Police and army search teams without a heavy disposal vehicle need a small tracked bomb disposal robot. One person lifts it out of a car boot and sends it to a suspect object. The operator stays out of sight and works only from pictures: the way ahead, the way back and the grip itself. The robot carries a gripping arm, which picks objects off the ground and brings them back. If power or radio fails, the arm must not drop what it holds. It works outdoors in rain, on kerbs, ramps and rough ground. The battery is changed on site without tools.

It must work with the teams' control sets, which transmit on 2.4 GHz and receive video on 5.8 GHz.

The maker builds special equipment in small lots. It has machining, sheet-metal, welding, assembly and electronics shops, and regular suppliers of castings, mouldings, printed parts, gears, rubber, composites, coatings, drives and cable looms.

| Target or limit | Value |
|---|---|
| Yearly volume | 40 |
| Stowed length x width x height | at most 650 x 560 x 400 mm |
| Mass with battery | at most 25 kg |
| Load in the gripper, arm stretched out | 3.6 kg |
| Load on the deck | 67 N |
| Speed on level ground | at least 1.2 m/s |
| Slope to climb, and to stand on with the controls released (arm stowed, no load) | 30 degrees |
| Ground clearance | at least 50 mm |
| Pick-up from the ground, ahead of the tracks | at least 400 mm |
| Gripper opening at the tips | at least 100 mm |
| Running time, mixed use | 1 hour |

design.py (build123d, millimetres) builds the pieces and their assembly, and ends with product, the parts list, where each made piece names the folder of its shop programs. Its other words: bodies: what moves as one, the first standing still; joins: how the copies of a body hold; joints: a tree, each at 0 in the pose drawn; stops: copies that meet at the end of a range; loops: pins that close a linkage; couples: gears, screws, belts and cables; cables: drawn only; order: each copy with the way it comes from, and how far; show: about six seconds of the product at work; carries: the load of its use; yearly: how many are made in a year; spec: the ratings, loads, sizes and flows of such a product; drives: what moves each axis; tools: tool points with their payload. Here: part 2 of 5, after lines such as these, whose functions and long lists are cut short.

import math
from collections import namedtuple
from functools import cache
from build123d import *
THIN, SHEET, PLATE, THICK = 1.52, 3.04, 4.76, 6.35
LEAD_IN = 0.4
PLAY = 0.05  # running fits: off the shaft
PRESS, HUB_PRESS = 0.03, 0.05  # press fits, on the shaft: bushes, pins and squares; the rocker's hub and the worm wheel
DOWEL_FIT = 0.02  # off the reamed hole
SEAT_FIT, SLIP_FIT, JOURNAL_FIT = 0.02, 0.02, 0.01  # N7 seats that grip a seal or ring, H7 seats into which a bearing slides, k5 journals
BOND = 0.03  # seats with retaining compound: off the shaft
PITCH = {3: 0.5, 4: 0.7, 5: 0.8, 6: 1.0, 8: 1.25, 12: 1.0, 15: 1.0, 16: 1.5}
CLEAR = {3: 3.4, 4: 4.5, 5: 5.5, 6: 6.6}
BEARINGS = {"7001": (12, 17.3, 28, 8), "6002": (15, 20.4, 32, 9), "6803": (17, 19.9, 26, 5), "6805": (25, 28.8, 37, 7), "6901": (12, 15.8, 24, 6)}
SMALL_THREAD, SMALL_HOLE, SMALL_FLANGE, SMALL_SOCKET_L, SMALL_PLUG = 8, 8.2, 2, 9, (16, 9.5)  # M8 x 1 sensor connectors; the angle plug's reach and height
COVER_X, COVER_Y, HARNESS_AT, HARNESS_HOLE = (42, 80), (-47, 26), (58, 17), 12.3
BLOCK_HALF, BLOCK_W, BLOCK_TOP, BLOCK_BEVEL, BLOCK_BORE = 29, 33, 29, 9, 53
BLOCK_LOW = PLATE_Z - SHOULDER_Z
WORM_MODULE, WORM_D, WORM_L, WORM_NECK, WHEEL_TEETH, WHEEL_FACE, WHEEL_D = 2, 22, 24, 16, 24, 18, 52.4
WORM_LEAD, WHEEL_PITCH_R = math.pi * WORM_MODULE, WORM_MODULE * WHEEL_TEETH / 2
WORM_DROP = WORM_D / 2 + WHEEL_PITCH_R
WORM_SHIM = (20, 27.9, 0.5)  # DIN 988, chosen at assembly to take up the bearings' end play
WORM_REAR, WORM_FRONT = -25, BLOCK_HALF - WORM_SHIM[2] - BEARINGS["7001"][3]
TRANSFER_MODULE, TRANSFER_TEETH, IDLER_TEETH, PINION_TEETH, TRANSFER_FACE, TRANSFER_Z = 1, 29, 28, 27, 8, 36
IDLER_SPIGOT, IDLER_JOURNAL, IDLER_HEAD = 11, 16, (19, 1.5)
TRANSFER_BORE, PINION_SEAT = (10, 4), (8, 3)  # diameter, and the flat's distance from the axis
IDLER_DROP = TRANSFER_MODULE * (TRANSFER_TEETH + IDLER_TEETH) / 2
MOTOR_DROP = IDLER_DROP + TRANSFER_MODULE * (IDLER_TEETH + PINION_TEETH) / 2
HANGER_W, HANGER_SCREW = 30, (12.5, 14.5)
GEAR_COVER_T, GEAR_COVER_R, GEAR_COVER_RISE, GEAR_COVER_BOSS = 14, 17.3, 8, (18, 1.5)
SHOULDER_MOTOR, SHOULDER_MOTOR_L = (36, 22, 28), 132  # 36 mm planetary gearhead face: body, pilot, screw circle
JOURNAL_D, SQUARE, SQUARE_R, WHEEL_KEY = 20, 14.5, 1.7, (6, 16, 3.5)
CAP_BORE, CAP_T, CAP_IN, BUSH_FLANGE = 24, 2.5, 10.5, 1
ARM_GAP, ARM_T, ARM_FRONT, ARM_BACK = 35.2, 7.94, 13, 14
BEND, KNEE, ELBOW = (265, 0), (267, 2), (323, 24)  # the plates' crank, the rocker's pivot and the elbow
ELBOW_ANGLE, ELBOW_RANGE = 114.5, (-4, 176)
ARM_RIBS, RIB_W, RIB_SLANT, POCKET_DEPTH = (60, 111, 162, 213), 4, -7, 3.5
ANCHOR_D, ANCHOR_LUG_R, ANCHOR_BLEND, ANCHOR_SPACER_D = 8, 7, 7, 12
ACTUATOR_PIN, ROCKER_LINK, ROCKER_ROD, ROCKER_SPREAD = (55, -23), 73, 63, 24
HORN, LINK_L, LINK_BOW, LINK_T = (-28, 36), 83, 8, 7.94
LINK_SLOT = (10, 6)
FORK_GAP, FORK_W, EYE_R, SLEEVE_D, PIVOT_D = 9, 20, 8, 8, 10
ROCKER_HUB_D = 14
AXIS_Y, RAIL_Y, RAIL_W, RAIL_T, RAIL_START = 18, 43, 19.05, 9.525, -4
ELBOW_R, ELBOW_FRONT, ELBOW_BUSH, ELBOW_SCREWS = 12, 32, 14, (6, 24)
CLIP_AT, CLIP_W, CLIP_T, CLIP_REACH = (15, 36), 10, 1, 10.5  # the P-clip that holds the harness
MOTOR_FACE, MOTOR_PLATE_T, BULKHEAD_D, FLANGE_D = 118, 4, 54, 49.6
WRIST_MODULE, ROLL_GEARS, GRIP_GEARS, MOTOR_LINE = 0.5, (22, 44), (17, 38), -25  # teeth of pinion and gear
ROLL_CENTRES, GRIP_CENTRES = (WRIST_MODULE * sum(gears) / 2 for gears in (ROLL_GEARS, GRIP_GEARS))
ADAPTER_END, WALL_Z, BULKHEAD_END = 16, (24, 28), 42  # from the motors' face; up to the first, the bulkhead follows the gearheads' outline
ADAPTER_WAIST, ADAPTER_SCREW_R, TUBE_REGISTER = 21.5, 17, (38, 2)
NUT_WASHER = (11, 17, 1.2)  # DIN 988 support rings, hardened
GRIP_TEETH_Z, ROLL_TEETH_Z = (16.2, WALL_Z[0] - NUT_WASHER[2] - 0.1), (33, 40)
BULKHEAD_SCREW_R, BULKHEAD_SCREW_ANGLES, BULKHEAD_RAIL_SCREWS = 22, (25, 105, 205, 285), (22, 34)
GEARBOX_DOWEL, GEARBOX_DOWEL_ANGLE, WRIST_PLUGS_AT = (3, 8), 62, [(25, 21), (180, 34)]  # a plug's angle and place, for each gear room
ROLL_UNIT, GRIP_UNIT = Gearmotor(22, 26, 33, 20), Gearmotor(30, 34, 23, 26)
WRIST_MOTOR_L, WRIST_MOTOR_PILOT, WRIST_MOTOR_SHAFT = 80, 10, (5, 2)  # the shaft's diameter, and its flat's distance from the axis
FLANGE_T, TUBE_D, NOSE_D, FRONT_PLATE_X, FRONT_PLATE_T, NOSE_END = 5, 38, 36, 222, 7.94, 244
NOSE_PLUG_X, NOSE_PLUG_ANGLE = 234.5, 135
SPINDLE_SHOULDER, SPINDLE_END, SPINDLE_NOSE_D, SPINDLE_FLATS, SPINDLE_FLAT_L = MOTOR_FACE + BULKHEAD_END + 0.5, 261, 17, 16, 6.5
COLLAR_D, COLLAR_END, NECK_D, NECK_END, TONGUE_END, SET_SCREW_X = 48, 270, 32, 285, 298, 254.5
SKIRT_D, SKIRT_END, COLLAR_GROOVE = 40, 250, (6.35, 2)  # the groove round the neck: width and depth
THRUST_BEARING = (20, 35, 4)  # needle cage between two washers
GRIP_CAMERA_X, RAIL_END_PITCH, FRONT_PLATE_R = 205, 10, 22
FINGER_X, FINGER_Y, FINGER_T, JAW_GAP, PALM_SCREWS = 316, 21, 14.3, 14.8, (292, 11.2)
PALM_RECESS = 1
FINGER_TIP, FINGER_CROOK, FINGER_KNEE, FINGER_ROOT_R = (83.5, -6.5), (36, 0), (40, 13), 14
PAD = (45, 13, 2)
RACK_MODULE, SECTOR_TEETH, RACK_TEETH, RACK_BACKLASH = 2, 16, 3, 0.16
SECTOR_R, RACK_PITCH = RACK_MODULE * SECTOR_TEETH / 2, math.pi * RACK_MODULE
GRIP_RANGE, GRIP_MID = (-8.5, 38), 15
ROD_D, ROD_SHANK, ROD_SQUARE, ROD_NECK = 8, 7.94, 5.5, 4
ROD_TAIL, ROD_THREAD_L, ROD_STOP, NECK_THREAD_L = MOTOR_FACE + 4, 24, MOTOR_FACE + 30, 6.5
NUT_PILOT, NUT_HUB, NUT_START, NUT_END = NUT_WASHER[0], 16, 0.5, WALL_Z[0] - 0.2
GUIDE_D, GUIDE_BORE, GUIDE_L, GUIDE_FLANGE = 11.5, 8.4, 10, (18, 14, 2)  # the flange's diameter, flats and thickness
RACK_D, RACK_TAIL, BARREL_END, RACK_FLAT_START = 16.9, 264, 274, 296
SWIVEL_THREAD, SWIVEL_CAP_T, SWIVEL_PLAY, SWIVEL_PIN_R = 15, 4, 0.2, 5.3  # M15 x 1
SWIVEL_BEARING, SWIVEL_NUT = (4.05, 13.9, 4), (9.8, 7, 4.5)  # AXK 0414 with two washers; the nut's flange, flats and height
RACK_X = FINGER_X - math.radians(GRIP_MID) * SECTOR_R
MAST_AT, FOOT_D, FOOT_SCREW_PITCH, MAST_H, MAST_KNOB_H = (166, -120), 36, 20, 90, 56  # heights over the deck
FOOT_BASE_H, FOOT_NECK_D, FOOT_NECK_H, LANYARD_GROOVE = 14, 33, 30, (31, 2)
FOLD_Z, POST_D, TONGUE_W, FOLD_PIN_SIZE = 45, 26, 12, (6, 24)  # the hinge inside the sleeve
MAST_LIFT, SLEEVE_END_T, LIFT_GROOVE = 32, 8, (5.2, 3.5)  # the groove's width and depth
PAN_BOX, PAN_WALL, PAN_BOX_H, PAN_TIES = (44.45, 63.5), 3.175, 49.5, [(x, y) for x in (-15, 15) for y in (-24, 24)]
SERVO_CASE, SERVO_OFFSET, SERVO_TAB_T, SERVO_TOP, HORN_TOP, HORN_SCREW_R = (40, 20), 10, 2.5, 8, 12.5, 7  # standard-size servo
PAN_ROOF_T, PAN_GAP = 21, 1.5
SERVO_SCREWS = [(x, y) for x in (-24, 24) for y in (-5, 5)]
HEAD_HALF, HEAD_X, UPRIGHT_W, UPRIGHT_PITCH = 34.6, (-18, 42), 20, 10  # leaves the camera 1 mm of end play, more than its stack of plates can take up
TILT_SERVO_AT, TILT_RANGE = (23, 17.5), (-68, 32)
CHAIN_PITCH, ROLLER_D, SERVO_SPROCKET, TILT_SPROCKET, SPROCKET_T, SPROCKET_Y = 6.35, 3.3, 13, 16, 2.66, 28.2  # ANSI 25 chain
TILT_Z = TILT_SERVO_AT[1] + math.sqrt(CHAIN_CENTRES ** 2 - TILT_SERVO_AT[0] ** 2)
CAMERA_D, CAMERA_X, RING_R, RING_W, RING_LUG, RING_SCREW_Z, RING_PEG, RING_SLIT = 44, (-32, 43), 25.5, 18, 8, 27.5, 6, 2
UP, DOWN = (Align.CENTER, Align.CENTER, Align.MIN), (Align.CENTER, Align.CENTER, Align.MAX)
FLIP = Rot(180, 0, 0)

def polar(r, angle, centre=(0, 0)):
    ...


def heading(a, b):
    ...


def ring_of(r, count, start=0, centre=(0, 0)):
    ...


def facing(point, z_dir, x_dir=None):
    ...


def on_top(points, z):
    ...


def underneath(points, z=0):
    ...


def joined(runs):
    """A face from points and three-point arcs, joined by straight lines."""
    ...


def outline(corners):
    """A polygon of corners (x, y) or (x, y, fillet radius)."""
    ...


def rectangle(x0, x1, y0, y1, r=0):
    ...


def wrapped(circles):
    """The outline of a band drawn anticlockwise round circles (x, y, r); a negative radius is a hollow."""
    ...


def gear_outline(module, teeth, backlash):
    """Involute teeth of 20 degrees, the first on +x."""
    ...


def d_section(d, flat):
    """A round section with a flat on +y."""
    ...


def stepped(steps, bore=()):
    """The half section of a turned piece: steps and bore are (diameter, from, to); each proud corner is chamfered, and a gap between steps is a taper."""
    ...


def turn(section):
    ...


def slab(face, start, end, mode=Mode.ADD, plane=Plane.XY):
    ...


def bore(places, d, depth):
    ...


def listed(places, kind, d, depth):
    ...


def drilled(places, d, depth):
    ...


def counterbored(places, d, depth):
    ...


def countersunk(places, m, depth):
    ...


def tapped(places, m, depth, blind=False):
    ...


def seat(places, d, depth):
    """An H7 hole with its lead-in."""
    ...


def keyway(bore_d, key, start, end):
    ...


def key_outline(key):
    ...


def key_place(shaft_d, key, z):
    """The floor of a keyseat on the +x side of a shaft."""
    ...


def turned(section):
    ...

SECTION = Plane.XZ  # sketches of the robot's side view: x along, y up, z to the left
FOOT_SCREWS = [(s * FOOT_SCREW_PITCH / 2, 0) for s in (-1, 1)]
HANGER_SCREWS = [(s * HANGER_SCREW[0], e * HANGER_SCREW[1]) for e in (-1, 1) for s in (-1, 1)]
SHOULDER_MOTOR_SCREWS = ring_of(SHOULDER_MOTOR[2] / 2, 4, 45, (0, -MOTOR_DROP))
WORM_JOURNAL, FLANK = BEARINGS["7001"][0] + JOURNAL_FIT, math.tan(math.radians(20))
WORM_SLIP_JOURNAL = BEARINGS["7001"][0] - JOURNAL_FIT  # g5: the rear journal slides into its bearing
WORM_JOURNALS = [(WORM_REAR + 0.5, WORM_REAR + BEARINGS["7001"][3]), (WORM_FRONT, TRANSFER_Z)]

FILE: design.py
WORM = stepped([(WORM_SLIP_JOURNAL, *WORM_JOURNALS[0]), (WORM_NECK, WORM_JOURNALS[0][1], -WORM_L / 2), (WORM_D + 2 * WORM_MODULE, -WORM_L / 2, WORM_L / 2),
                (WORM_NECK, WORM_L / 2, WORM_FRONT), (WORM_JOURNAL, *WORM_JOURNALS[1]), (TRANSFER_BORE[0] - BOND, TRANSFER_Z, TRANSFER_Z + TRANSFER_FACE)])
WORM_ROOT, WORM_BACKLASH = WORM_D / 2 - 1.25 * WORM_MODULE, 0.12
WORM_GAP = WORM_LEAD / 2 + WORM_BACKLASH - 2.5 * WORM_MODULE * FLANK  # the groove's width at its root


def make_worm():
    """Single start, right hand; its lead angle of 5.2 degrees holds the arm without power."""
    top = WORM_D / 2 + WORM_MODULE + 0.3
    wide = WORM_GAP + 2 * (top - WORM_ROOT) * FLANK
    section = Plane.XZ * outline([(WORM_ROOT, -WORM_GAP / 2), (top, -wide / 2), (top, wide / 2), (WORM_ROOT, WORM_GAP / 2)])
    groove = Solid.sweep(section, Wire([Edge.make_helix(WORM_LEAD, WORM_LEAD, WORM_D / 2)]), is_frenet=True)
    with BuildPart() as worm:
        turn(WORM)
        for k in range(-3, 3):
            add(groove.moved(Pos(0, 0, k * WORM_LEAD)), mode=Mode.SUBTRACT)
        slab(rectangle(-6, 6, TRANSFER_BORE[1] - BOND, 6), TRANSFER_Z, TRANSFER_Z + TRANSFER_FACE, Mode.SUBTRACT)
    return worm.part


def wheel_gap(height):
    """The space that the worm's thread sweeps between two teeth of its wheel, at a height above the wheel's middle."""
    def edge(r, side):
        reach = []
        for angle in range(-40, 41):
            depth, along = polar(r, angle)
            radius, round_worm = math.hypot(WORM_DROP - depth, height), math.atan2(height, WORM_DROP - depth)
            if radius <= WORM_D - WORM_ROOT:
                travel = along - WORM_LEAD * round_worm / math.tau - side * (WORM_LEAD / 4 + (WORM_D / 2 - radius) * FLANK)
                reach.append(side * (angle - math.degrees(travel / WHEEL_PITCH_R)))
        return polar(r, 180 / WHEEL_TEETH + side * max(reach))

    root, top = WORM_DROP - math.sqrt((WORM_D - WORM_ROOT) ** 2 - height ** 2) + 0.1, WHEEL_D / 2 + 0.5
    radii = [root + (top - root) * k / 5 for k in range(6)]
    flanks = [[(*edge(r, side), height) for r in radii[::-side]] for side in (-1, 1)]
    return Wire([piece for flank, other in zip(flanks, flanks[::-1]) for piece in (Edge.make_spline(flank), Edge.make_line(flank[-1], other[0]))])


def make_worm_wheel():
    """A stock wheel, throated and hobbed to its worm, so that they touch along lines. It is rated at 41 N m for wear."""
    gap = Solid.make_loft([wheel_gap(k * (WHEEL_FACE + 0.2) / 6) for k in range(-3, 4)])
    with BuildPart() as wheel:
        turn(stepped([(WHEEL_D, -WHEEL_FACE / 2, WHEEL_FACE / 2)], [(JOURNAL_D, -WHEEL_FACE / 2, WHEEL_FACE / 2)]))
        Torus(WORM_DROP, WORM_D / 2 - WORM_MODULE, mode=Mode.SUBTRACT)
        with PolarLocations(0, WHEEL_TEETH):
            add(gap, mode=Mode.SUBTRACT)
        keyway(JOURNAL_D, WHEEL_KEY, -WHEEL_FACE / 2, WHEEL_FACE / 2)
    return wheel.part


def drive_square(size):
    return rectangle(-size / 2, size / 2, -size / 2, size / 2, SQUARE_R)


SHAFT_END, SHAFT_FLANGE = ARM_GAP / 2 + ARM_T - 0.3, 0.2 - CAP_IN
SHOULDER_SHAFT = stepped([(JOURNAL_D - PLAY, -SHAFT_END, SHAFT_FLANGE), (27, SHAFT_FLANGE, -WHEEL_FACE / 2), (JOURNAL_D + HUB_PRESS, -WHEEL_FACE / 2, WHEEL_FACE / 2),
                          (JOURNAL_D - PLAY, CAP_IN, SHAFT_END)])
WHEEL_KEY_AT = key_place(JOURNAL_D, WHEEL_KEY, 0)


def make_shoulder_shaft():
    """The worm wheel is keyed and pressed against the flange; the end screws draw the arm's plates onto two tight squares."""
    with BuildPart() as shaft:
        turn(SHOULDER_SHAFT)
        slab(key_outline(WHEEL_KEY), 0, WHEEL_KEY[0], Mode.SUBTRACT, Plane(WHEEL_KEY_AT))
        for end in (Plane.XY, Plane(FLIP)):
            slab(rectangle(-11, 11, -11, 11) - drive_square(SQUARE + PRESS), ARM_GAP / 2, SHAFT_END, Mode.SUBTRACT, end)
            tapped([end.location * Pos(0, 0, SHAFT_END)], 6, 12, blind=True)
    return shaft.part


def gear_cover_outline(low):
    return wrapped([(-GEAR_COVER_R, low, 0), (GEAR_COVER_R, low, 0), (0, GEAR_COVER_RISE, GEAR_COVER_R)])


def make_motor_hanger():
    """Closes the worm's front bearing and reaches down through the deck to the motor; its shoulders cover the slot."""
    half, low, relief = HANGER_W / 2, BLOCK_LOW + WORM_DROP + 0.1, 1.8
    with BuildPart() as hanger:
        with BuildSketch():
            add([rectangle(-half, half, -MOTOR_DROP - half, 0, 4), gear_cover_outline(low)])
            with Locations(*[(s * half, low - relief) for s in (-1, 1)]):
                Circle(relief, mode=Mode.SUBTRACT)
        extrude(amount=THICK)
        drilled([Pos(0, 0, THICK)], WORM_SHIM[0], THICK)
        seat(on_top([(0, -MOTOR_DROP)], THICK), SHOULDER_MOTOR[1], THICK)
        seat(on_top([(0, -IDLER_DROP)], THICK), IDLER_SPIGOT, THICK)
        countersunk(on_top(HANGER_SCREWS[:2] + SHOULDER_MOTOR_SCREWS, THICK), 3, THICK)
        drilled(on_top(HANGER_SCREWS[2:], THICK), CLEAR[3], THICK)
    return hanger.part


def make_gear_cover():
    low, room = BLOCK_LOW + WORM_DROP, TRANSFER_MODULE * (TRANSFER_TEETH / 2 + 1) + 0.5
    with BuildPart() as cover:
        slab(gear_cover_outline(low), 0, GEAR_COVER_T)
        Cylinder(GEAR_COVER_BOSS[0] / 2, GEAR_COVER_T + GEAR_COVER_BOSS[1], align=UP)
        slab(wrapped([(-room, low, 0), (room, low, 0), (0, 0, room)]), 0, GEAR_COVER_T - 3, Mode.SUBTRACT)
        drilled(underneath(HANGER_SCREWS[2:]), CLEAR[3], GEAR_COVER_T)
    return cover.part


TRANSFER_BACKLASH = 0.06


def d_bored_gear(teeth, d_bore):
    with BuildPart() as gear:
        slab(gear_outline(TRANSFER_MODULE, teeth, TRANSFER_BACKLASH), 0, TRANSFER_FACE)
        slab(d_section(*d_bore), 0, TRANSFER_FACE, Mode.SUBTRACT)
    return gear.part


def make_transfer_gear():
    return d_bored_gear(TRANSFER_TEETH, TRANSFER_BORE)


def make_shoulder_pinion():
    return d_bored_gear(PINION_TEETH, PINION_SEAT)


def make_idler_gear():
    with BuildPart() as gear:
        slab(gear_outline(TRANSFER_MODULE, IDLER_TEETH, TRANSFER_BACKLASH), 0, TRANSFER_FACE)
        seat([Pos(0, 0, TRANSFER_FACE)], IDLER_JOURNAL, TRANSFER_FACE)
    return gear.part


IDLER_PIN_Z = (BLOCK_HALF + 0.3, BLOCK_HALF + THICK, TRANSFER_Z + TRANSFER_FACE + 0.2)
IDLER_PIN = stepped([(IDLER_SPIGOT + PRESS, *IDLER_PIN_Z[:2]), (IDLER_JOURNAL - PLAY, *IDLER_PIN_Z[1:]), (IDLER_HEAD[0], IDLER_PIN_Z[2], IDLER_PIN_Z[2] + IDLER_HEAD[1])])


def make_idler_pin():
    """Its spigot is pressed into the hanger and takes the teeth's force; a screw from behind draws its shoulder tight."""
    with BuildPart() as pin:
        turn(IDLER_PIN)
        tapped(underneath([(0, 0)], IDLER_PIN_Z[0]), 5, 12, blind=True)
    return pin.part


# ======== Upper arm and elbow linkage

def linkage(elbow_angle):
    """Where the horn's pin, the rocker's link pin and its rod pin lie at that elbow angle."""
    horn = polar(math.hypot(*HORN), elbow_angle - heading((0, 0), HORN), ELBOW)
    span = math.dist(KNEE, horn)
    rocker = heading(KNEE, horn) - math.degrees(math.acos((ROCKER_LINK ** 2 + span ** 2 - LINK_L ** 2) / (2 * ROCKER_LINK * span)))
    return horn, polar(ROCKER_LINK, rocker, KNEE), polar(ROCKER_ROD, rocker - ROCKER_SPREAD, KNEE)


HORN_PIN, LINK_PIN, ROD_PIN = linkage(ELBOW_ANGLE)
ACTUATOR_ENDS = [math.dist(ACTUATOR_PIN, linkage(a)[2]) for a in ELBOW_RANGE]  # 100 apart; the linkage's dead centre lies 10 degrees beyond the shut end
ROCKER_PINS = [(ROCKER_LINK, 0), polar(ROCKER_ROD, -ROCKER_SPREAD)]


def arm_pockets():
    """Pockets between slanted ribs, and one in the neck."""
    low, high, r = 3.5 - ARM_BACK, ARM_FRONT - 3.5, 3.5
    edges = [(18, 0), *[(x, RIB_SLANT) for x in ARM_RIBS], (BEND[0] - 8, 0)]
    pockets = [outline([(a + RIB_W / 2 - sa, low, r), (b - RIB_W / 2 - sb, low, r), (b - RIB_W / 2 + sb, high, r), (a + RIB_W / 2 + sa, high, r)])
               for (a, sa), (b, sb) in zip(edges, edges[1:])]
    neck = Pos(*BEND) * Rot(0, 0, heading(BEND, ELBOW)) * rectangle(11, math.dist(BEND, ELBOW) - 11, -8.5, 8.5, r)
    return [*pockets, neck]


def arm_side(hand):
    """hand is 1 for the left plate and -1 for the right: the pockets face outward. A lug on its back carries the actuator's pin."""
    shift, half = (ARM_FRONT - ARM_BACK) / 2, (ARM_FRONT + ARM_BACK) / 2
    crook = (BEND[0] - 6, ARM_FRONT + 20, -20)
    blends = [(ACTUATOR_PIN[0] + s * (ANCHOR_LUG_R + ANCHOR_BLEND + 1), -ARM_BACK - ANCHOR_BLEND, -ANCHOR_BLEND) for s in (-1, 1)]
    face = Location() if hand > 0 else FLIP
    with BuildPart() as side:
        slab(wrapped([(0, shift, half), blends[0], (*ACTUATOR_PIN, ANCHOR_LUG_R), blends[1], (BEND[0], shift, half), (*ELBOW, ELBOW_R), crook]), -ARM_T / 2, ARM_T / 2)
        for pocket in arm_pockets():
            slab(pocket, *sorted((hand * ARM_T / 2, hand * (ARM_T / 2 - POCKET_DEPTH))), Mode.SUBTRACT)
        slab(drive_square(SQUARE), -ARM_T / 2, ARM_T / 2, Mode.SUBTRACT)
        drilled([Pos(*p, hand * ARM_T / 2) * face for p in (KNEE, ELBOW)], 6.1, ARM_T)
        seat([Pos(*ACTUATOR_PIN, hand * ARM_T / 2) * face], ANCHOR_D, ARM_T)
    return side.part


def make_left_arm_plate():
    return arm_side(1)


def make_right_arm_plate():
    return arm_side(-1)


def fork_pin(point):
    """A screw through one cheek of a fork into the other."""
    cheek = (FORK_W - FORK_GAP) / 2
    drilled([Pos(*point, FORK_W / 2)], 5.1, cheek)
    tapped(underneath([point], -FORK_W / 2), 5, cheek)


ARM_HALF = ARM_GAP / 2 + ARM_T
ANCHOR_PIN = stepped([(ANCHOR_D - DOWEL_FIT, -ARM_HALF, ARM_HALF)])
ANCHOR_SPACER = stepped([(ANCHOR_SPACER_D, FORK_GAP / 2, ARM_GAP / 2)], [(ANCHOR_D + 0.1, FORK_GAP / 2, ARM_GAP / 2)])


def make_anchor_pin():
    """It bears the actuator's force in reamed holes of both arm plates; its screws only keep it in."""
    with BuildPart() as pin:
        turn(ANCHOR_PIN)
        tapped([end * Pos(0, 0, ARM_HALF) for end in (Location(), FLIP)], 5, 12, blind=True)
    return pin.part


def make_anchor_spacer():
    return turned(ANCHOR_SPACER)


PIVOT_SHAFT = stepped([(PIVOT_D - PLAY, -ARM_GAP / 2, ARM_GAP / 2)])
PIVOT_SLEEVE = stepped([(SLEEVE_D - PLAY, 0, FORK_GAP)], [(5.1, 0, FORK_GAP)])
HUB_HALF = ARM_GAP / 2 - 0.1
ROCKER_HUB = stepped([(ROCKER_HUB_D + HUB_PRESS, -HUB_HALF, -FORK_GAP / 2), (17, -FORK_GAP / 2, FORK_GAP / 2), (ROCKER_HUB_D + HUB_PRESS, FORK_GAP / 2, HUB_HALF)], [(PIVOT_D, -HUB_HALF, HUB_HALF)])


def make_pivot_shaft():
    with BuildPart() as shaft:
        turn(PIVOT_SHAFT)
        tapped([end * Pos(0, 0, ARM_GAP / 2) for end in (Location(), FLIP)], 6, 10, blind=True)
    return shaft.part


def make_pivot_sleeve():
    return turned(PIVOT_SLEEVE)


def make_rocker_hub():
    return turned(ROCKER_HUB)


def make_rocker_plate():
    """A bar from the hub to the link's pin, with a spur for the actuator's eye."""
    link, rod = ROCKER_PINS
    with BuildPart() as rocker:
        slab(wrapped([(0, 0, 11), (rod[0] - 16, -19, -8), (*rod, EYE_R), (link[0] - 3.5, -12, -4), (*link, EYE_R)]), 0, PLATE)
        seat([Pos(0, 0, PLATE)], ROCKER_HUB_D, PLATE)
        drilled(on_top(ROCKER_PINS, PLATE), 5.1, PLATE)
    return rocker.part


def make_elbow_link():
    """Bowed, so that it passes over the elbow when the forearm is folded."""
    with BuildPart() as link:
        slab(wrapped([(0, 0, EYE_R), (LINK_L / 2, 10 - LINK_BOW, 20), (LINK_L, 0, EYE_R), (LINK_L / 2, 30 - LINK_BOW, -20)]), -LINK_T / 2, LINK_T / 2)
        with BuildSketch():
            with Locations((LINK_L / 2, -LINK_BOW)):
                SlotOverall(*LINK_SLOT)
        extrude(amount=LINK_T / 2, both=True, mode=Mode.SUBTRACT)
        seat(on_top([(0, 0), (LINK_L, 0)], LINK_T / 2), SLEEVE_D, LINK_T)
    return link.part


# ======== Forearm, wrist and gripper. Round pieces have z along the forearm and y toward the rail.

ELBOW_HALF = ARM_GAP / 2 - 0.1 - BUSH_FLANGE
ROLL_AT, GRIP_AT = polar(ROLL_CENTRES, MOTOR_LINE), polar(GRIP_CENTRES, MOTOR_LINE + 180)
ROLL_MOTOR_HOLES, GRIP_MOTOR_HOLES = (ring_of(unit.screw_pitch / 2, 2, 90) for unit in (ROLL_UNIT, GRIP_UNIT))
WRIST_MOTOR_SCREWS = [p for centre, unit in ((ROLL_AT, ROLL_UNIT), (GRIP_AT, GRIP_UNIT)) for p in ring_of(unit.screw_pitch / 2, 2, MOTOR_LINE + 90, centre)]
BULKHEAD_SCREWS = [polar(BULKHEAD_SCREW_R, a) for a in BULKHEAD_SCREW_ANGLES]
ADAPTER_SCREWS = ring_of(ADAPTER_SCREW_R, 2, MOTOR_LINE + 90)
GEARBOX_DOWELS = [polar(ADAPTER_SCREW_R, MOTOR_LINE + s * GEARBOX_DOWEL_ANGLE) for s in (-1, 1)]
WRIST_PLUGS = [Rot(0, 0, angle) * facing((BULKHEAD_D / 2, 0, z), (1, 0, 0)) for angle, z in WRIST_PLUGS_AT]
NOSE_PLUG = Rot(0, 0, NOSE_PLUG_ANGLE) * facing(((NOSE_D - PLAY) / 2, 0, NOSE_PLUG_X), (1, 0, 0))
RAIL_LOW = RAIL_Y - AXIS_Y
RAIL_END_SCREWS = [(s * RAIL_END_PITCH / 2, RAIL_LOW + RAIL_T / 2) for s in (-1, 1)]


def on_rail(places, y=RAIL_Y + RAIL_T):
    return [facing((x, y, 0), (0, 1, 0), (1, 0, 0)) for x in places]


def make_elbow_block():
    with BuildPart() as block:
        slab(wrapped([(0, 0, ELBOW_R - 0.5), (ELBOW_FRONT - 3, RAIL_Y - 14, 3), (ELBOW_FRONT, RAIL_Y, 0), (RAIL_START - 2, RAIL_Y, 0), (*HORN, EYE_R)]), -FORK_W / 2, FORK_W / 2)
        Cylinder(ELBOW_R, 2 * ELBOW_HALF)
        slab(rectangle(-40, -ELBOW_R - 0.5, -20, 60), -FORK_GAP / 2, FORK_GAP / 2, Mode.SUBTRACT)
        for window in ([(4, 20, 3.5), (13, 23, 3.5)], [(-ELBOW_R - 0.5, 31, 3.5), (-6.5, 21, 3.5), (-3.5, 31, 3.5)]):
            slab(wrapped(window), -FORK_W / 2, FORK_W / 2, Mode.SUBTRACT)
        seat([Pos(0, 0, ELBOW_HALF)], ELBOW_BUSH, 2 * ELBOW_HALF)
        fork_pin(HORN)
        drilled(on_top([CLIP_AT], FORK_W / 2), CLEAR[3], FORK_W)
        tapped(on_rail(ELBOW_SCREWS, RAIL_Y), 5, 12, blind=True)
    return block.part


def make_forearm_rail():
    with BuildPart() as rail:
        slab(rectangle(RAIL_START, FRONT_PLATE_X, RAIL_Y, RAIL_Y + RAIL_T), -RAIL_W / 2, RAIL_W / 2)
        countersunk(on_rail(ELBOW_SCREWS), 5, RAIL_T)
        countersunk(on_rail([MOTOR_FACE + z for z in BULKHEAD_RAIL_SCREWS]), 4, RAIL_T)
        tapped(on_rail([GRIP_CAMERA_X]), 3, RAIL_T)
        tapped([facing((FRONT_PLATE_X, y + AXIS_Y, z), (1, 0, 0)) for z, y in RAIL_END_SCREWS], 3, 9, blind=True)
    return rail.part


def motor_line_outline(roll_r, waist_r, grip_r):
    """Round both motors' axes and the forearm's."""
    return wrapped([(*ROLL_AT, roll_r), (0, 0, waist_r), (*GRIP_AT, grip_r), (0, 0, waist_r)])


def adapter_outline():
    return motor_line_outline(ROLL_UNIT.head_d / 2, ADAPTER_WAIST, GRIP_UNIT.head_d / 2)


def make_motor_plate():
    """The motors' pilots and two dowels set the pinions in line with their bores in the bulkhead."""
    with BuildPart() as plate:
        slab(adapter_outline(), 0, MOTOR_PLATE_T)
        seat([Pos(0, 0, MOTOR_PLATE_T)], NUT_PILOT, MOTOR_PLATE_T)
        listed(on_top([ROLL_AT, GRIP_AT], MOTOR_PLATE_T), "seat", WRIST_MOTOR_PILOT, MOTOR_PLATE_T)
        listed(on_top(GEARBOX_DOWELS, MOTOR_PLATE_T), "seat", GEARBOX_DOWEL[0] + DOWEL_FIT, MOTOR_PLATE_T)
        countersunk(on_top(WRIST_MOTOR_SCREWS, MOTOR_PLATE_T), 3, MOTOR_PLATE_T)
        drilled(on_top(ADAPTER_SCREWS, MOTOR_PLATE_T), CLEAR[4], MOTOR_PLATE_T)
    return plate.part


ROLL_HUB_D, GRIP_HUB_D, ROLL_NECK_D, GRIP_NECK_D, PINION_NOSE_D, PINION_SCREW_Z = 12.5, 10, 9.5, 7, 5, 7.5
REAR_ROOM, FRONT_ROOM = (7, 11, 6.5), (7, 12.5, 4)  # radii round the roll pinion, the middle and the grip pinion


def make_bulkhead():
    """Gear room behind its wall for the grip, before it for the roll; a recess in the wall holds the rod's guide by its flats."""
    (length, flats, deep), spare = GUIDE_FLANGE, 0.4
    with BuildPart() as bulkhead:
        slab(adapter_outline(), MOTOR_PLATE_T, ADAPTER_END)
        slab(d_section(BULKHEAD_D, RAIL_LOW), ADAPTER_END, BULKHEAD_END)
        slab(motor_line_outline(*REAR_ROOM), MOTOR_PLATE_T, WALL_Z[0], Mode.SUBTRACT)
        slab(motor_line_outline(*FRONT_ROOM), WALL_Z[1], BULKHEAD_END, Mode.SUBTRACT)
        seat([Pos(0, 0, BULKHEAD_END)], *TUBE_REGISTER)
        slab(Rot(0, 0, MOTOR_LINE) * rectangle(-flats / 2, flats / 2, -length / 2 - spare, length / 2 + spare, 3.4), WALL_Z[0], WALL_Z[0] + deep, Mode.SUBTRACT)
        listed([Pos(0, 0, WALL_Z[1])], "seat", GUIDE_D, WALL_Z[1] - WALL_Z[0] - deep)
        for place, d in zip(underneath([ROLL_AT, GRIP_AT], WALL_Z[0]), (ROLL_HUB_D, PINION_NOSE_D)):
            listed([place], "seat", d, WALL_Z[1] - WALL_Z[0])
        listed(underneath(GEARBOX_DOWELS, MOTOR_PLATE_T), "seat", GEARBOX_DOWEL[0] - DOWEL_FIT, GEARBOX_DOWEL[1] - 2)
        drilled(WRIST_PLUGS, 4 - PITCH[4], BULKHEAD_D / 2 - REAR_ROOM[1])
        tapped(WRIST_PLUGS, 4, 6, blind=True)
        tapped(on_top(BULKHEAD_SCREWS, BULKHEAD_END), 3, 8, blind=True)
        tapped(underneath(ADAPTER_SCREWS, MOTOR_PLATE_T), 4, 9.5, blind=True)
        tapped([facing((0, RAIL_LOW, z), (0, 1, 0)) for z in BULKHEAD_RAIL_SCREWS], 4, 8, blind=True)
    return bulkhead.part


WRIST_BACKLASH = 0.05
ROLL_PINION_D, ROLL_GEAR_D, GRIP_PINION_D, GRIP_GEAR_D = (WRIST_MODULE * (teeth + 2) for teeth in ROLL_GEARS + GRIP_GEARS)
PINION_HUB_Z, PINION_BORE = (MOTOR_PLATE_T + 0.3, 11), (WRIST_MOTOR_SHAFT[0], 8.5)
GRIP_PINION = stepped([(GRIP_HUB_D - PLAY, *PINION_HUB_Z), (GRIP_NECK_D, PINION_HUB_Z[1], GRIP_TEETH_Z[0]), (GRIP_PINION_D, *GRIP_TEETH_Z), (PINION_NOSE_D - PLAY, GRIP_TEETH_Z[1], WALL_Z[1])])
ROLL_HUB, ROLL_JOURNAL = (ROLL_HUB_D - PLAY, *PINION_HUB_Z), (ROLL_HUB_D - PLAY, WALL_Z[0], WALL_Z[1] - 0.5)
ROLL_PINION = stepped([ROLL_HUB, (ROLL_NECK_D, ROLL_HUB[2], ROLL_JOURNAL[1]), ROLL_JOURNAL, (ROLL_NECK_D, ROLL_JOURNAL[2], ROLL_TEETH_Z[0]), (ROLL_PINION_D, *ROLL_TEETH_Z)])
NUT_SHOULDER = MOTOR_PLATE_T + NUT_WASHER[2] + 0.1
GRIP_NUT = stepped([(NUT_PILOT - PLAY, NUT_START, NUT_SHOULDER), (NUT_HUB, NUT_SHOULDER, GRIP_TEETH_Z[0]), (GRIP_GEAR_D, *GRIP_TEETH_Z), (NUT_PILOT - PLAY, GRIP_TEETH_Z[1], NUT_END)])
SPINDLE_TEETH_Z = (MOTOR_FACE + ROLL_TEETH_Z[0], SPINDLE_SHOULDER - 1)
SPINDLE_PRESS_END = SPINDLE_SHOULDER + BEARINGS["6803"][3]
SPINDLE_RELIEF = (SPINDLE_NOSE_D - 0.3, SPINDLE_PRESS_END + 2, NOSE_END - BEARINGS["6803"][3] - 1)
SPINDLE_JOURNALS = [(SPINDLE_NOSE_D + JOURNAL_FIT, SPINDLE_SHOULDER, SPINDLE_PRESS_END), (SPINDLE_NOSE_D - SLIP_FIT, SPINDLE_RELIEF[2], SPINDLE_END)]
WRIST_SPINDLE = stepped([(ROLL_GEAR_D, *SPINDLE_TEETH_Z), (19.5, SPINDLE_TEETH_Z[1], SPINDLE_SHOULDER), SPINDLE_JOURNALS[0], SPINDLE_RELIEF, SPINDLE_JOURNALS[1]],
                        [(12, SPINDLE_TEETH_Z[0], SPINDLE_END)])


def pinion_screw(r):
    return facing((0, r, PINION_SCREW_Z), (0, 1, 0))


def cut_wrist_teeth(teeth, span):
    slab(rectangle(-15, 15, -15, 15) - gear_outline(WRIST_MODULE, teeth, WRIST_BACKLASH), *span, Mode.SUBTRACT)


def wrist_pinion(section, teeth, span, hub_d):
    with BuildPart() as pinion:
        turn(section)
        cut_wrist_teeth(teeth, span)
        seat([Pos(0, 0, PINION_HUB_Z[0]) * FLIP], *PINION_BORE)
        tapped([pinion_screw(hub_d / 2)], 3, (hub_d - PINION_BORE[0]) / 2 + 0.6)
    return pinion.part


def make_grip_pinion():
    return wrist_pinion(GRIP_PINION, GRIP_GEARS[0], GRIP_TEETH_Z, GRIP_HUB_D)


def make_roll_pinion():
    return wrist_pinion(ROLL_PINION, ROLL_GEARS[0], ROLL_TEETH_Z, ROLL_HUB_D)


def make_grip_nut():
    """Runs in the motor plate, between two hardened washers: it bears on the front one when the fingers close, and on the rear one when they open."""
    with BuildPart() as nut:
        turn(GRIP_NUT)
        cut_wrist_teeth(GRIP_GEARS[1], GRIP_TEETH_Z)
        tapped([Pos(0, 0, NUT_END)], ROD_D, NUT_END - NUT_START)
    return nut.part


def make_wrist_spindle():
    """The rear bearing is pressed on it and slides into the tube; the front one is pressed into the tube and slides on it."""
    with BuildPart() as spindle:
        turn(WRIST_SPINDLE)
        cut_wrist_teeth(ROLL_GEARS[1], SPINDLE_TEETH_Z)
        for s in (-1, 1):
            slab(rectangle(-8, 8, s * SPINDLE_FLATS / 2, s * SPINDLE_NOSE_D), SET_SCREW_X - SPINDLE_FLAT_L / 2, SET_SCREW_X + SPINDLE_FLAT_L / 2, Mode.SUBTRACT)
    return spindle.part


FLANGE_X = MOTOR_FACE + BULKHEAD_END

WRIST_SEAT = BEARINGS["6803"][2] - SEAT_FIT / 2  # K7, for thin rings
WRIST_TUBE = stepped([(TUBE_REGISTER[0] - PLAY, FLANGE_X - 1.5, FLANGE_X), (FLANGE_D, FLANGE_X, FLANGE_X + FLANGE_T), (TUBE_D, FLANGE_X + FLANGE_T, FRONT_PLATE_X), (NOSE_D - PLAY, FRONT_PLATE_X, NOSE_END)],
                     [(BEARINGS["6803"][2] + SLIP_FIT, FLANGE_X - 1.5, SPINDLE_SHOULDER + 5), (23, SPINDLE_SHOULDER + 5, NOSE_END - 5), (WRIST_SEAT, NOSE_END - 5, NOSE_END)])


def make_wrist_tube():
    with BuildPart() as tube:
        turn(WRIST_TUBE)
        drilled(on_top(BULKHEAD_SCREWS, FLANGE_X + FLANGE_T), CLEAR[3], FLANGE_T)
        tapped([NOSE_PLUG], 4, 7)
    return tube.part


FRONT_SET_SCREWS = [facing((s * FRONT_PLATE_R, 0, FRONT_PLATE_T / 2), (s, 0, 0)) for s in (-1, 1)]


def make_front_plate():
    """A screw on each side takes up the play round the tube's nose."""
    top = RAIL_LOW + RAIL_T
    with BuildPart() as plate:
        slab(wrapped([(0, 0, FRONT_PLATE_R), (RAIL_W / 2, top - 2, 2), (-RAIL_W / 2, top - 2, 2)]), 0, FRONT_PLATE_T)
        seat([Pos(0, 0, FRONT_PLATE_T)], NOSE_D, FRONT_PLATE_T)
        drilled(on_top(RAIL_END_SCREWS, FRONT_PLATE_T), CLEAR[3], FRONT_PLATE_T)
        tapped(FRONT_SET_SCREWS, 3, FRONT_PLATE_R - NOSE_D / 2 + 0.2)
    return plate.part


COLLAR_START, THRUST_END = NOSE_END - 1.5, NOSE_END + THRUST_BEARING[2]
WRIST_COLLAR = stepped([(SKIRT_D, COLLAR_START, SKIRT_END), (COLLAR_D, SKIRT_END, COLLAR_END), (NECK_D, COLLAR_END, TONGUE_END)],
                       [(NOSE_D + 0.4, COLLAR_START, NOSE_END + 0.5), (THRUST_BEARING[1] + 0.2, NOSE_END + 0.5, THRUST_END), (SPINDLE_NOSE_D + SLIP_FIT, THRUST_END, TONGUE_END)])
COLLAR_SCREWS = [Rot(0, 0, MOTOR_LINE) * facing((0, s * COLLAR_D / 2, SET_SCREW_X), (0, s, 0)) for s in (-1, 1)]
RACK_HALF = FINGER_Y - SECTOR_R + RACK_MODULE


def make_wrist_collar():
    """Two set screws bear on flats in the spindle. The grip's pull goes through a thrust bearing into the tube's nose; the rack slides in its bore, which is packed with grease."""
    with BuildPart() as collar:
        turn(WRIST_COLLAR)
        with BuildSketch(Plane.XY.offset(COLLAR_END)):
            Circle(NECK_D / 2 + COLLAR_GROOVE[0])
            Circle(NECK_D / 2, mode=Mode.SUBTRACT)
        extrude(amount=-COLLAR_GROOVE[1], mode=Mode.SUBTRACT)
        for s in (-1, 1):
            slab(rectangle(s * JAW_GAP / 2, s * NECK_D, -NECK_D, NECK_D), NECK_END, TONGUE_END, Mode.SUBTRACT)
        slab(rectangle(-NECK_D, NECK_D, -RACK_HALF - 0.1, RACK_HALF + 0.1), NECK_END, TONGUE_END, Mode.SUBTRACT)
        tapped(COLLAR_SCREWS, 5, (COLLAR_D - SPINDLE_NOSE_D) / 2 + 0.5)
        tapped([facing((JAW_GAP / 2, s * PALM_SCREWS[1], PALM_SCREWS[0]), (1, 0, 0)) for s in (-1, 1)], 3, JAW_GAP)
    return collar.part


RACK_RATE = math.radians(SECTOR_R)  # mm of push rod for each degree of a finger
RACK_GAPS = [RACK_X + (k - RACK_TEETH / 2) * RACK_PITCH for k in range(RACK_TEETH + 1)]
NECK_START, SWIVEL_Z = RACK_TAIL - SWIVEL_PLAY, RACK_TAIL + SWIVEL_CAP_T
ROD_END = SWIVEL_Z + SWIVEL_BEARING[2] + SWIVEL_NUT[2] + 1
GUIDE_STOP = ROD_STOP - MOTOR_FACE + GRIP_RANGE[1] * RACK_RATE
PUSH_ROD = stepped([(ROD_SHANK, ROD_TAIL, NECK_START), (ROD_NECK, NECK_START, ROD_END)])
ROD_GUIDE = stepped([(GUIDE_FLANGE[0], WALL_Z[0], WALL_Z[0] + GUIDE_FLANGE[2]), (GUIDE_D - PLAY, WALL_Z[0] + GUIDE_FLANGE[2], GUIDE_STOP + GUIDE_L)])
RACK_BLANK = stepped([(RACK_D, RACK_TAIL, RACK_GAPS[-1])])
SWIVEL_CAP = stepped([(SWIVEL_THREAD, RACK_TAIL, SWIVEL_Z)], [(ROD_NECK + 0.2, RACK_TAIL, SWIVEL_Z)])


def make_rack_head():
    """Teeth on two sides, as wide as the fingers. It rolls with them, about the push rod; the closed barrel at its tail holds the needle bearing that takes the grip's pull."""
    root, tail = RACK_HALF - 2.25 * RACK_MODULE, underneath([(0, 0)], RACK_TAIL)
    foot, mouth = ((RACK_PITCH / 2 + RACK_BACKLASH) / 2 + k * RACK_MODULE * FLANK for k in (-1.25, 1))
    teeth = [(RACK_HALF, RACK_FLAT_START)] + [p for z in RACK_GAPS for p in ((RACK_HALF, z - mouth), (root, z - foot), (root, z + foot), (RACK_HALF, z + mouth))]
    with BuildPart() as rack:
        turn(RACK_BLANK)
        for s in (-1, 1):
            slab(rectangle(s * FINGER_T / 2, s * RACK_D, -RACK_D, RACK_D), BARREL_END, RACK_GAPS[-1], Mode.SUBTRACT)
            slab(outline([(s * y, z) for y, z in [*teeth, (RACK_D, teeth[-1][1]), (RACK_D, RACK_FLAT_START)]]), -RACK_D, RACK_D, Mode.SUBTRACT, Plane.YZ)
        counterbored(tail, SWIVEL_NUT[0] + 0.7, ROD_END + 0.7 - RACK_TAIL)
        counterbored(tail, SWIVEL_THREAD - PITCH[SWIVEL_THREAD], SWIVEL_CAP_T + SWIVEL_BEARING[2] + 0.6)
        tapped(tail, SWIVEL_THREAD, SWIVEL_CAP_T + 1.5, blind=True)
    return rack.part


def make_swivel_cap():
    """Screwed into the rack's barrel with a pin spanner."""
    with BuildPart() as cap:
        turn(SWIVEL_CAP)
        drilled(underneath(ring_of(SWIVEL_PIN_R, 2), RACK_TAIL), 2, SWIVEL_CAP_T)
    return cap.part


def square(size):
    return rectangle(-size / 2, size / 2, -size / 2, size / 2)


def make_push_rod():
    """Its plain square shank slides in the guide. The shank's shoulder meets the guide when the fingers are fully open, with 9 mm of thread still in the nut."""
    with BuildPart() as rod:
        turn(PUSH_ROD)
        slab(square(2 * ROD_D) - square(ROD_SQUARE), ROD_STOP, NECK_START, Mode.SUBTRACT)
    return rod.part


def make_rod_guide():
    """It keeps the push rod from turning, and reaches into the spindle, so that the rod's thread stays in its clear bore."""
    length, flats, thick = GUIDE_FLANGE
    with BuildPart() as guide:
        turn(ROD_GUIDE)
        for s in (-1, 1):
            slab(rectangle(s * (flats - PLAY) / 2, s * length, -length, length), WALL_Z[0], WALL_Z[0] + thick, Mode.SUBTRACT)
        counterbored(underneath([(0, 0)], WALL_Z[0]), GUIDE_BORE, GUIDE_STOP - WALL_Z[0])
        slab(square(ROD_SQUARE + 2 * PLAY), GUIDE_STOP, GUIDE_STOP + GUIDE_L, Mode.SUBTRACT)
    return guide.part


def sector_gap():
    """One tooth space on +x, with a round root."""
    def wide(r):
        roll = math.acos(SECTOR_R * math.cos(math.radians(20)) / r)
        return math.degrees(math.pi / SECTOR_TEETH / 2 + math.tan(roll) - roll - math.tan(math.radians(20)) + math.radians(20)) + 0.2

    flank = [SECTOR_R - 0.9, SECTOR_R + 0.7, SECTOR_R + RACK_MODULE + 0.5]
    half, root = polar(flank[0], wide(flank[0]))[1], SECTOR_R - 1.5 * RACK_MODULE
    return joined([[polar(r, -wide(r)) for r in flank], [polar(r, wide(r)) for r in flank[::-1]], [(root + half, half), (root, 0), (root + half, -half)]])


def make_finger():
    middle, step, tip_r = -90 - GRIP_MID, 360 / SECTOR_TEETH, SECTOR_R + RACK_MODULE
    with BuildPart() as finger:
        with BuildSketch():
            Circle(FINGER_ROOT_R)
            add(outline([(0, -6), (*FINGER_CROOK, 10), (*FINGER_TIP, 0.5), (FINGER_TIP[0], FINGER_TIP[1] + 4.5, 3), (*FINGER_KNEE, 10), (24, 10, 10), (0, 10)]))
            add(joined([[(0, 0)], [polar(tip_r, middle + e * 1.6 * step) for e in (-1, 0, 1)]]))
            add([Rot(0, 0, middle + k * step) * sector_gap() for k in (-1, 0, 1)], mode=Mode.SUBTRACT)
        extrude(amount=FINGER_T / 2, both=True)
        seat([Pos(0, 0, FINGER_T / 2)], SLEEVE_D, FINGER_T)
    return finger.part


GRIP_FACE = heading(FINGER_CROOK, FINGER_TIP)
PAD_AT = facing((*polar(-PAD[0] / 2 - 0.7, GRIP_FACE, FINGER_TIP), 0), (*polar(1, GRIP_FACE - 90), 0), (*polar(1, GRIP_FACE), 0))


def make_finger_pad():
    with BuildPart() as pad:
        slab(rectangle(-PAD[0] / 2, PAD[0] / 2, -PAD[1] / 2, PAD[1] / 2, 2), 0, PAD[2])
    return pad.part


FINGER_PIN = stepped([(SLEEVE_D - PLAY, -JAW_GAP / 2, JAW_GAP / 2)])
FINGER_PIVOTS = [(0, s * FINGER_Y) for s in (1, -1)]
PALM_HOLES = [(PALM_SCREWS[0] - FINGER_X, s * PALM_SCREWS[1]) for s in (1, -1)]


def make_finger_pin():
    with BuildPart() as pin:
        turn(FINGER_PIN)
        tapped([Pos(0, 0, JAW_GAP / 2)], 5, JAW_GAP)
    return pin.part


def make_palm_plate():
    rear = NECK_END - FINGER_X + 0.2
    half = [(22, 27, 3), (12, 36, 8), (-12, 36, 10), (-18, 17, 3), (rear, 15, 2)]
    with BuildPart() as plate:
        slab(outline(half + [(x, -y, r) for x, y, r in half[::-1]]), 0, THICK)
        slab(outline([(-19, -8, 5), (30, -16), (30, 16), (-19, 8, 5)]), THICK - PALM_RECESS, THICK, Mode.SUBTRACT)
        drilled(on_top(FINGER_PIVOTS, THICK), 5.1, THICK)
        drilled(on_top(PALM_HOLES, THICK), CLEAR[3], THICK)
    return plate.part


# ======== Camera mast. Foot, post and sleeve stand about the fold's axis; the head's pieces on the pan plate's underside.
# Pushed down, the sleeve covers the hinge and makes it rigid. With its knob loosened it slides up the post, and the mast folds forward.

POST_R, POST_FIT_D = POST_D / 2, POST_D - 2 * PLAY
SLEEVE_LOW, SLEEVE_TOP = FOOT_NECK_H - FOLD_Z, MAST_H - FOLD_Z
POST_LOW, POST_TOP, GROOVE_FLOOR = POST_R + PLAY, SLEEVE_TOP - SLEEVE_END_T - 0.5, POST_R - LIFT_GROOVE[1]
LANYARD_Z = SLEEVE_LOW - LANYARD_GROOVE[1]
MAST_FOOT = stepped([(FOOT_D, -FOLD_Z, FOOT_BASE_H - FOLD_Z), (FOOT_NECK_D, FOOT_BASE_H + 2 - FOLD_Z, LANYARD_Z), (LANYARD_GROOVE[0], LANYARD_Z, SLEEVE_LOW), (POST_FIT_D, SLEEVE_LOW, POST_R)])
MAST_POST = stepped([(POST_FIT_D, -POST_R, POST_TOP)])
MAST_SLEEVE = stepped([(FOOT_D, SLEEVE_LOW, SLEEVE_TOP)])
SLEEVE_BORE = [(POST_R + 2 * LEAD_IN, 0), (POST_R, 2 * LEAD_IN), (POST_R, SLEEVE_TOP - SLEEVE_END_T - SLEEVE_LOW)]  # radius and depth
FOLD_PIN = facing((0, -POST_R, 0), (0, -1, 0))
LIFT_SCREW, MAST_LOCK = (facing((FOOT_D / 2, 0, z), (1, 0, 0)) for z in (0, MAST_KNOB_H - FOLD_Z))


def make_mast_foot():
    """A fork on a stepped base. Its cheeks are round in front; their flat tops stop the post upright, and the floor between them stops it folded."""
    half, r = TONGUE_W / 2 + 0.1, POST_R
    with BuildPart() as foot:
        turn(MAST_FOOT)
        slab(rectangle(-POST_D, POST_D, -half, half), -POST_LOW, r, Mode.SUBTRACT)
        slab(joined([[(-r - 1, 0)], [(-r, 0), polar(r, 135), (0, r)], [(-r - 1, r)]]), -r, r, Mode.SUBTRACT, SECTION)
        listed([FOLD_PIN], "seat", FOLD_PIN_SIZE[0] - DOWEL_FIT, POST_D)
        tapped(underneath(FOOT_SCREWS, -FOLD_Z), 5, 11, blind=True)
    return foot.part


def make_mast_post():
    """A screw, set flush in the sleeve with thread lock, runs free in the groove along its back and stops the lift; the knob presses on the groove's floor."""
    with BuildPart() as post:
        turn(MAST_POST)
        slab(rectangle(-POST_D, POST_D, -POST_D, POST_D) - rectangle(-POST_D, POST_D, -TONGUE_W / 2, TONGUE_W / 2), -POST_R, POST_LOW, Mode.SUBTRACT)
        slab(rectangle(-POST_D, POST_D, -POST_D, 0) - wrapped([(0, 0, POST_R), (0, POST_R, POST_R)]), -POST_R, POST_R, Mode.SUBTRACT, SECTION)
        slab(wrapped([(0, -1, LIFT_GROOVE[0] / 2), (0, MAST_LIFT, LIFT_GROOVE[0] / 2)]), GROOVE_FLOOR, POST_R, Mode.SUBTRACT, Plane.YZ)
        seat([facing((0, -TONGUE_W / 2, 0), (0, -1, 0))], FOLD_PIN_SIZE[0] + 0.03, TONGUE_W)
    return post.part


def make_mast_sleeve():
    with BuildPart() as sleeve:
        turn(MAST_SLEEVE)
        revolve(Plane.XZ * outline([(r, SLEEVE_LOW + depth) for r, depth in [(0, 0), *SLEEVE_BORE, (0, SLEEVE_BORE[-1][1])]]), Axis.Z, mode=Mode.SUBTRACT)
        tapped([LIFT_SCREW, MAST_LOCK], 5, FOOT_D / 2 - POST_R + 0.5)
        tapped(on_top(FOOT_SCREWS, SLEEVE_TOP), 5, SLEEVE_END_T)
    return sleeve.part


def pan_box_outline(inset=0):
    return rectangle(inset - PAN_BOX[0] / 2, PAN_BOX[0] / 2 - inset, inset - PAN_BOX[1] / 2, PAN_BOX[1] / 2 - inset)


PAN_SERVO_SCREWS = [(y, x) for x, y in SERVO_SCREWS]
PAN_PORT_Z, HEAD_PORT_Y = 13, 9
MAST_PORT = facing((0, PAN_BOX[1] / 2, PAN_PORT_Z), (0, 1, 0), (0, 0, -1))
HEAD_PORTS = [facing((PAN_BOX[0] / 2, s * HEAD_PORT_Y, PAN_PORT_Z), (1, 0, 0), (0, 0, -s)) for s in (-1, 1)]  # for the tilt servo and the camera


def make_pan_floor():
    with BuildPart() as floor:
        slab(pan_box_outline(), 0, PLATE)
        countersunk(on_top(FOOT_SCREWS, PLATE), 5, PLATE)
        drilled(on_top(PAN_TIES, PLATE), CLEAR[3], PLATE)
    return floor.part


def make_pan_box():
    with BuildPart() as box:
        slab(pan_box_outline(), 0, PAN_BOX_H)
        slab(pan_box_outline(PAN_WALL), 0, PAN_BOX_H, Mode.SUBTRACT)
        drilled([MAST_PORT], HARNESS_HOLE, PAN_WALL)
        drilled(HEAD_PORTS, SMALL_HOLE, PAN_WALL)
    return box.part


PAN_AXIS = (0, SERVO_OFFSET)
PAN_HORN_SCREWS = ring_of(HORN_SCREW_R, 4, 45, PAN_AXIS)
PAN_SEAT = PAN_ROOF_T - BEARINGS["6805"][3]
PAN_HUB = stepped([(BEARINGS["6805"][0] + JOURNAL_FIT, HORN_TOP, PAN_ROOF_T), (28, PAN_ROOF_T, PAN_ROOF_T + PAN_GAP)])


def make_pan_roof():
    """A sealed bearing carries the head and closes the box; the servo lies in a pocket under it and only turns the hub."""
    half = (SERVO_CASE[1] / 2 + 1, SERVO_CASE[0] / 2 + 0.8)
    with BuildPart() as roof:
        slab(pan_box_outline(), 0, PAN_ROOF_T)
        slab(rectangle(-half[0], half[0], -half[1], half[1], 2.5), 0, SERVO_TOP + 0.3, Mode.SUBTRACT)
        seat([Pos(*PAN_AXIS, PAN_ROOF_T)], BEARINGS["6805"][2] + BOND, PAN_ROOF_T - PAN_SEAT)
        bore([Pos(*PAN_AXIS, PAN_SEAT)], 32, PAN_SEAT - HORN_TOP + 0.5)
        bore([Pos(*PAN_AXIS, PAN_SEAT)], 21, PAN_SEAT - SERVO_TOP)
        tapped(underneath(PAN_TIES + PAN_SERVO_SCREWS), 3, 7, blind=True)
    return roof.part


def make_pan_hub():
    with BuildPart() as hub:
        turn(PAN_HUB)
        drilled(on_top(ring_of(HORN_SCREW_R, 4, 45), PAN_ROOF_T + PAN_GAP), CLEAR[3], PAN_ROOF_T + PAN_GAP - HORN_TOP)
    return hub.part


UPRIGHT_SCREWS = [(s * UPRIGHT_PITCH / 2, THICK / 2) for s in (-1, 1)]
TILT_TAB_Y = HORN_TOP - SPROCKET_Y
POST_Y = TILT_TAB_Y + SERVO_TAB_T
TILT_CASE_X = TILT_SERVO_AT[0] - SERVO_OFFSET
POST_SCREWS = [(TILT_CASE_X + x, POST_Y + THICK / 2) for x, y in SERVO_SCREWS if y > 0]


def make_pan_plate():
    notch = 4 - SPROCKET_Y
    with BuildPart() as plate:
        slab(outline([(HEAD_X[0], -HEAD_HALF, 4), (UPRIGHT_W / 2, -HEAD_HALF, 1), (UPRIGHT_W / 2, notch, 3), (HEAD_X[1], notch, 3),
                      (HEAD_X[1], HEAD_HALF, 4), (HEAD_X[0], HEAD_HALF, 4)]), 0, THICK)
        countersunk(on_top(PAN_HORN_SCREWS, THICK) + underneath(POST_SCREWS), 3, THICK)
        tapped([facing((x, s * HEAD_HALF, z), (0, s, 0)) for s in (-1, 1) for x, z in UPRIGHT_SCREWS], 3, 8, blind=True)
    return plate.part


def make_servo_post():
    """One at each tab of the tilt servo."""
    with BuildPart() as post:
        Box(7, THICK, TILT_SERVO_AT[1] - THICK + SERVO_CASE[1] / 2, align=UP)
        tapped([facing((0, -THICK / 2, TILT_SERVO_AT[1] - THICK + SERVO_SCREWS[1][1]), (0, -1, 0))], 3, THICK)
        tapped([FLIP], 3, 7, blind=True)
    return post.part


def make_upright():
    with BuildPart() as upright:
        slab(wrapped([(2 - UPRIGHT_W / 2, 1, 2), (UPRIGHT_W / 2 - 2, 1, 2), (0, TILT_Z, UPRIGHT_W / 2)]), 0, PLATE)
        seat([Pos(0, TILT_Z, PLATE)], SLEEVE_D, PLATE)
        drilled(on_top(UPRIGHT_SCREWS, PLATE), CLEAR[3], PLATE)
    return upright.part


RING_SCREWS = [facing((RING_LUG, RING_SCREW_Z, s * RING_W / 4), (1, 0, 0)) for s in (-1, 1)]


def make_camera_ring():
    """A slit clamp, with x to the left and z along the camera."""
    left, right = SPROCKET_Y, -SPROCKET_Y - SPROCKET_T
    with BuildPart() as ring:
        with BuildSketch() as section:
            Circle(RING_R)
            add([rectangle(right, left, -9.5, 9.5, 1), rectangle(-RING_LUG, RING_LUG, 0, RING_SCREW_Z + 4, 1)])
            fillet([v for v in section.vertices() if abs(math.hypot(v.X, v.Y) - RING_R) < 0.01], 3.3)
            Circle(CAMERA_D / 2, mode=Mode.SUBTRACT)
            add(rectangle(-RING_SLIT / 2, RING_SLIT / 2, 0, 2 * RING_R), mode=Mode.SUBTRACT)
        extrude(amount=RING_W / 2, both=True)
        drilled(RING_SCREWS, CLEAR[3], RING_LUG)
        tapped([Pos(-2 * RING_LUG, 0, 0) * p * FLIP for p in RING_SCREWS], 3, RING_LUG)
        tapped([facing((left, 0, 0), (1, 0, 0)), facing((right, 0, 0), (-1, 0, 0))], 5, 9.5)
        listed([facing((left, RING_PEG, 0), (1, 0, 0))], "seat", 3 - DOWEL_FIT, 9)
    return ring.part


def pitch_radius(teeth):
    return CHAIN_PITCH / 2 / math.sin(math.pi / teeth)
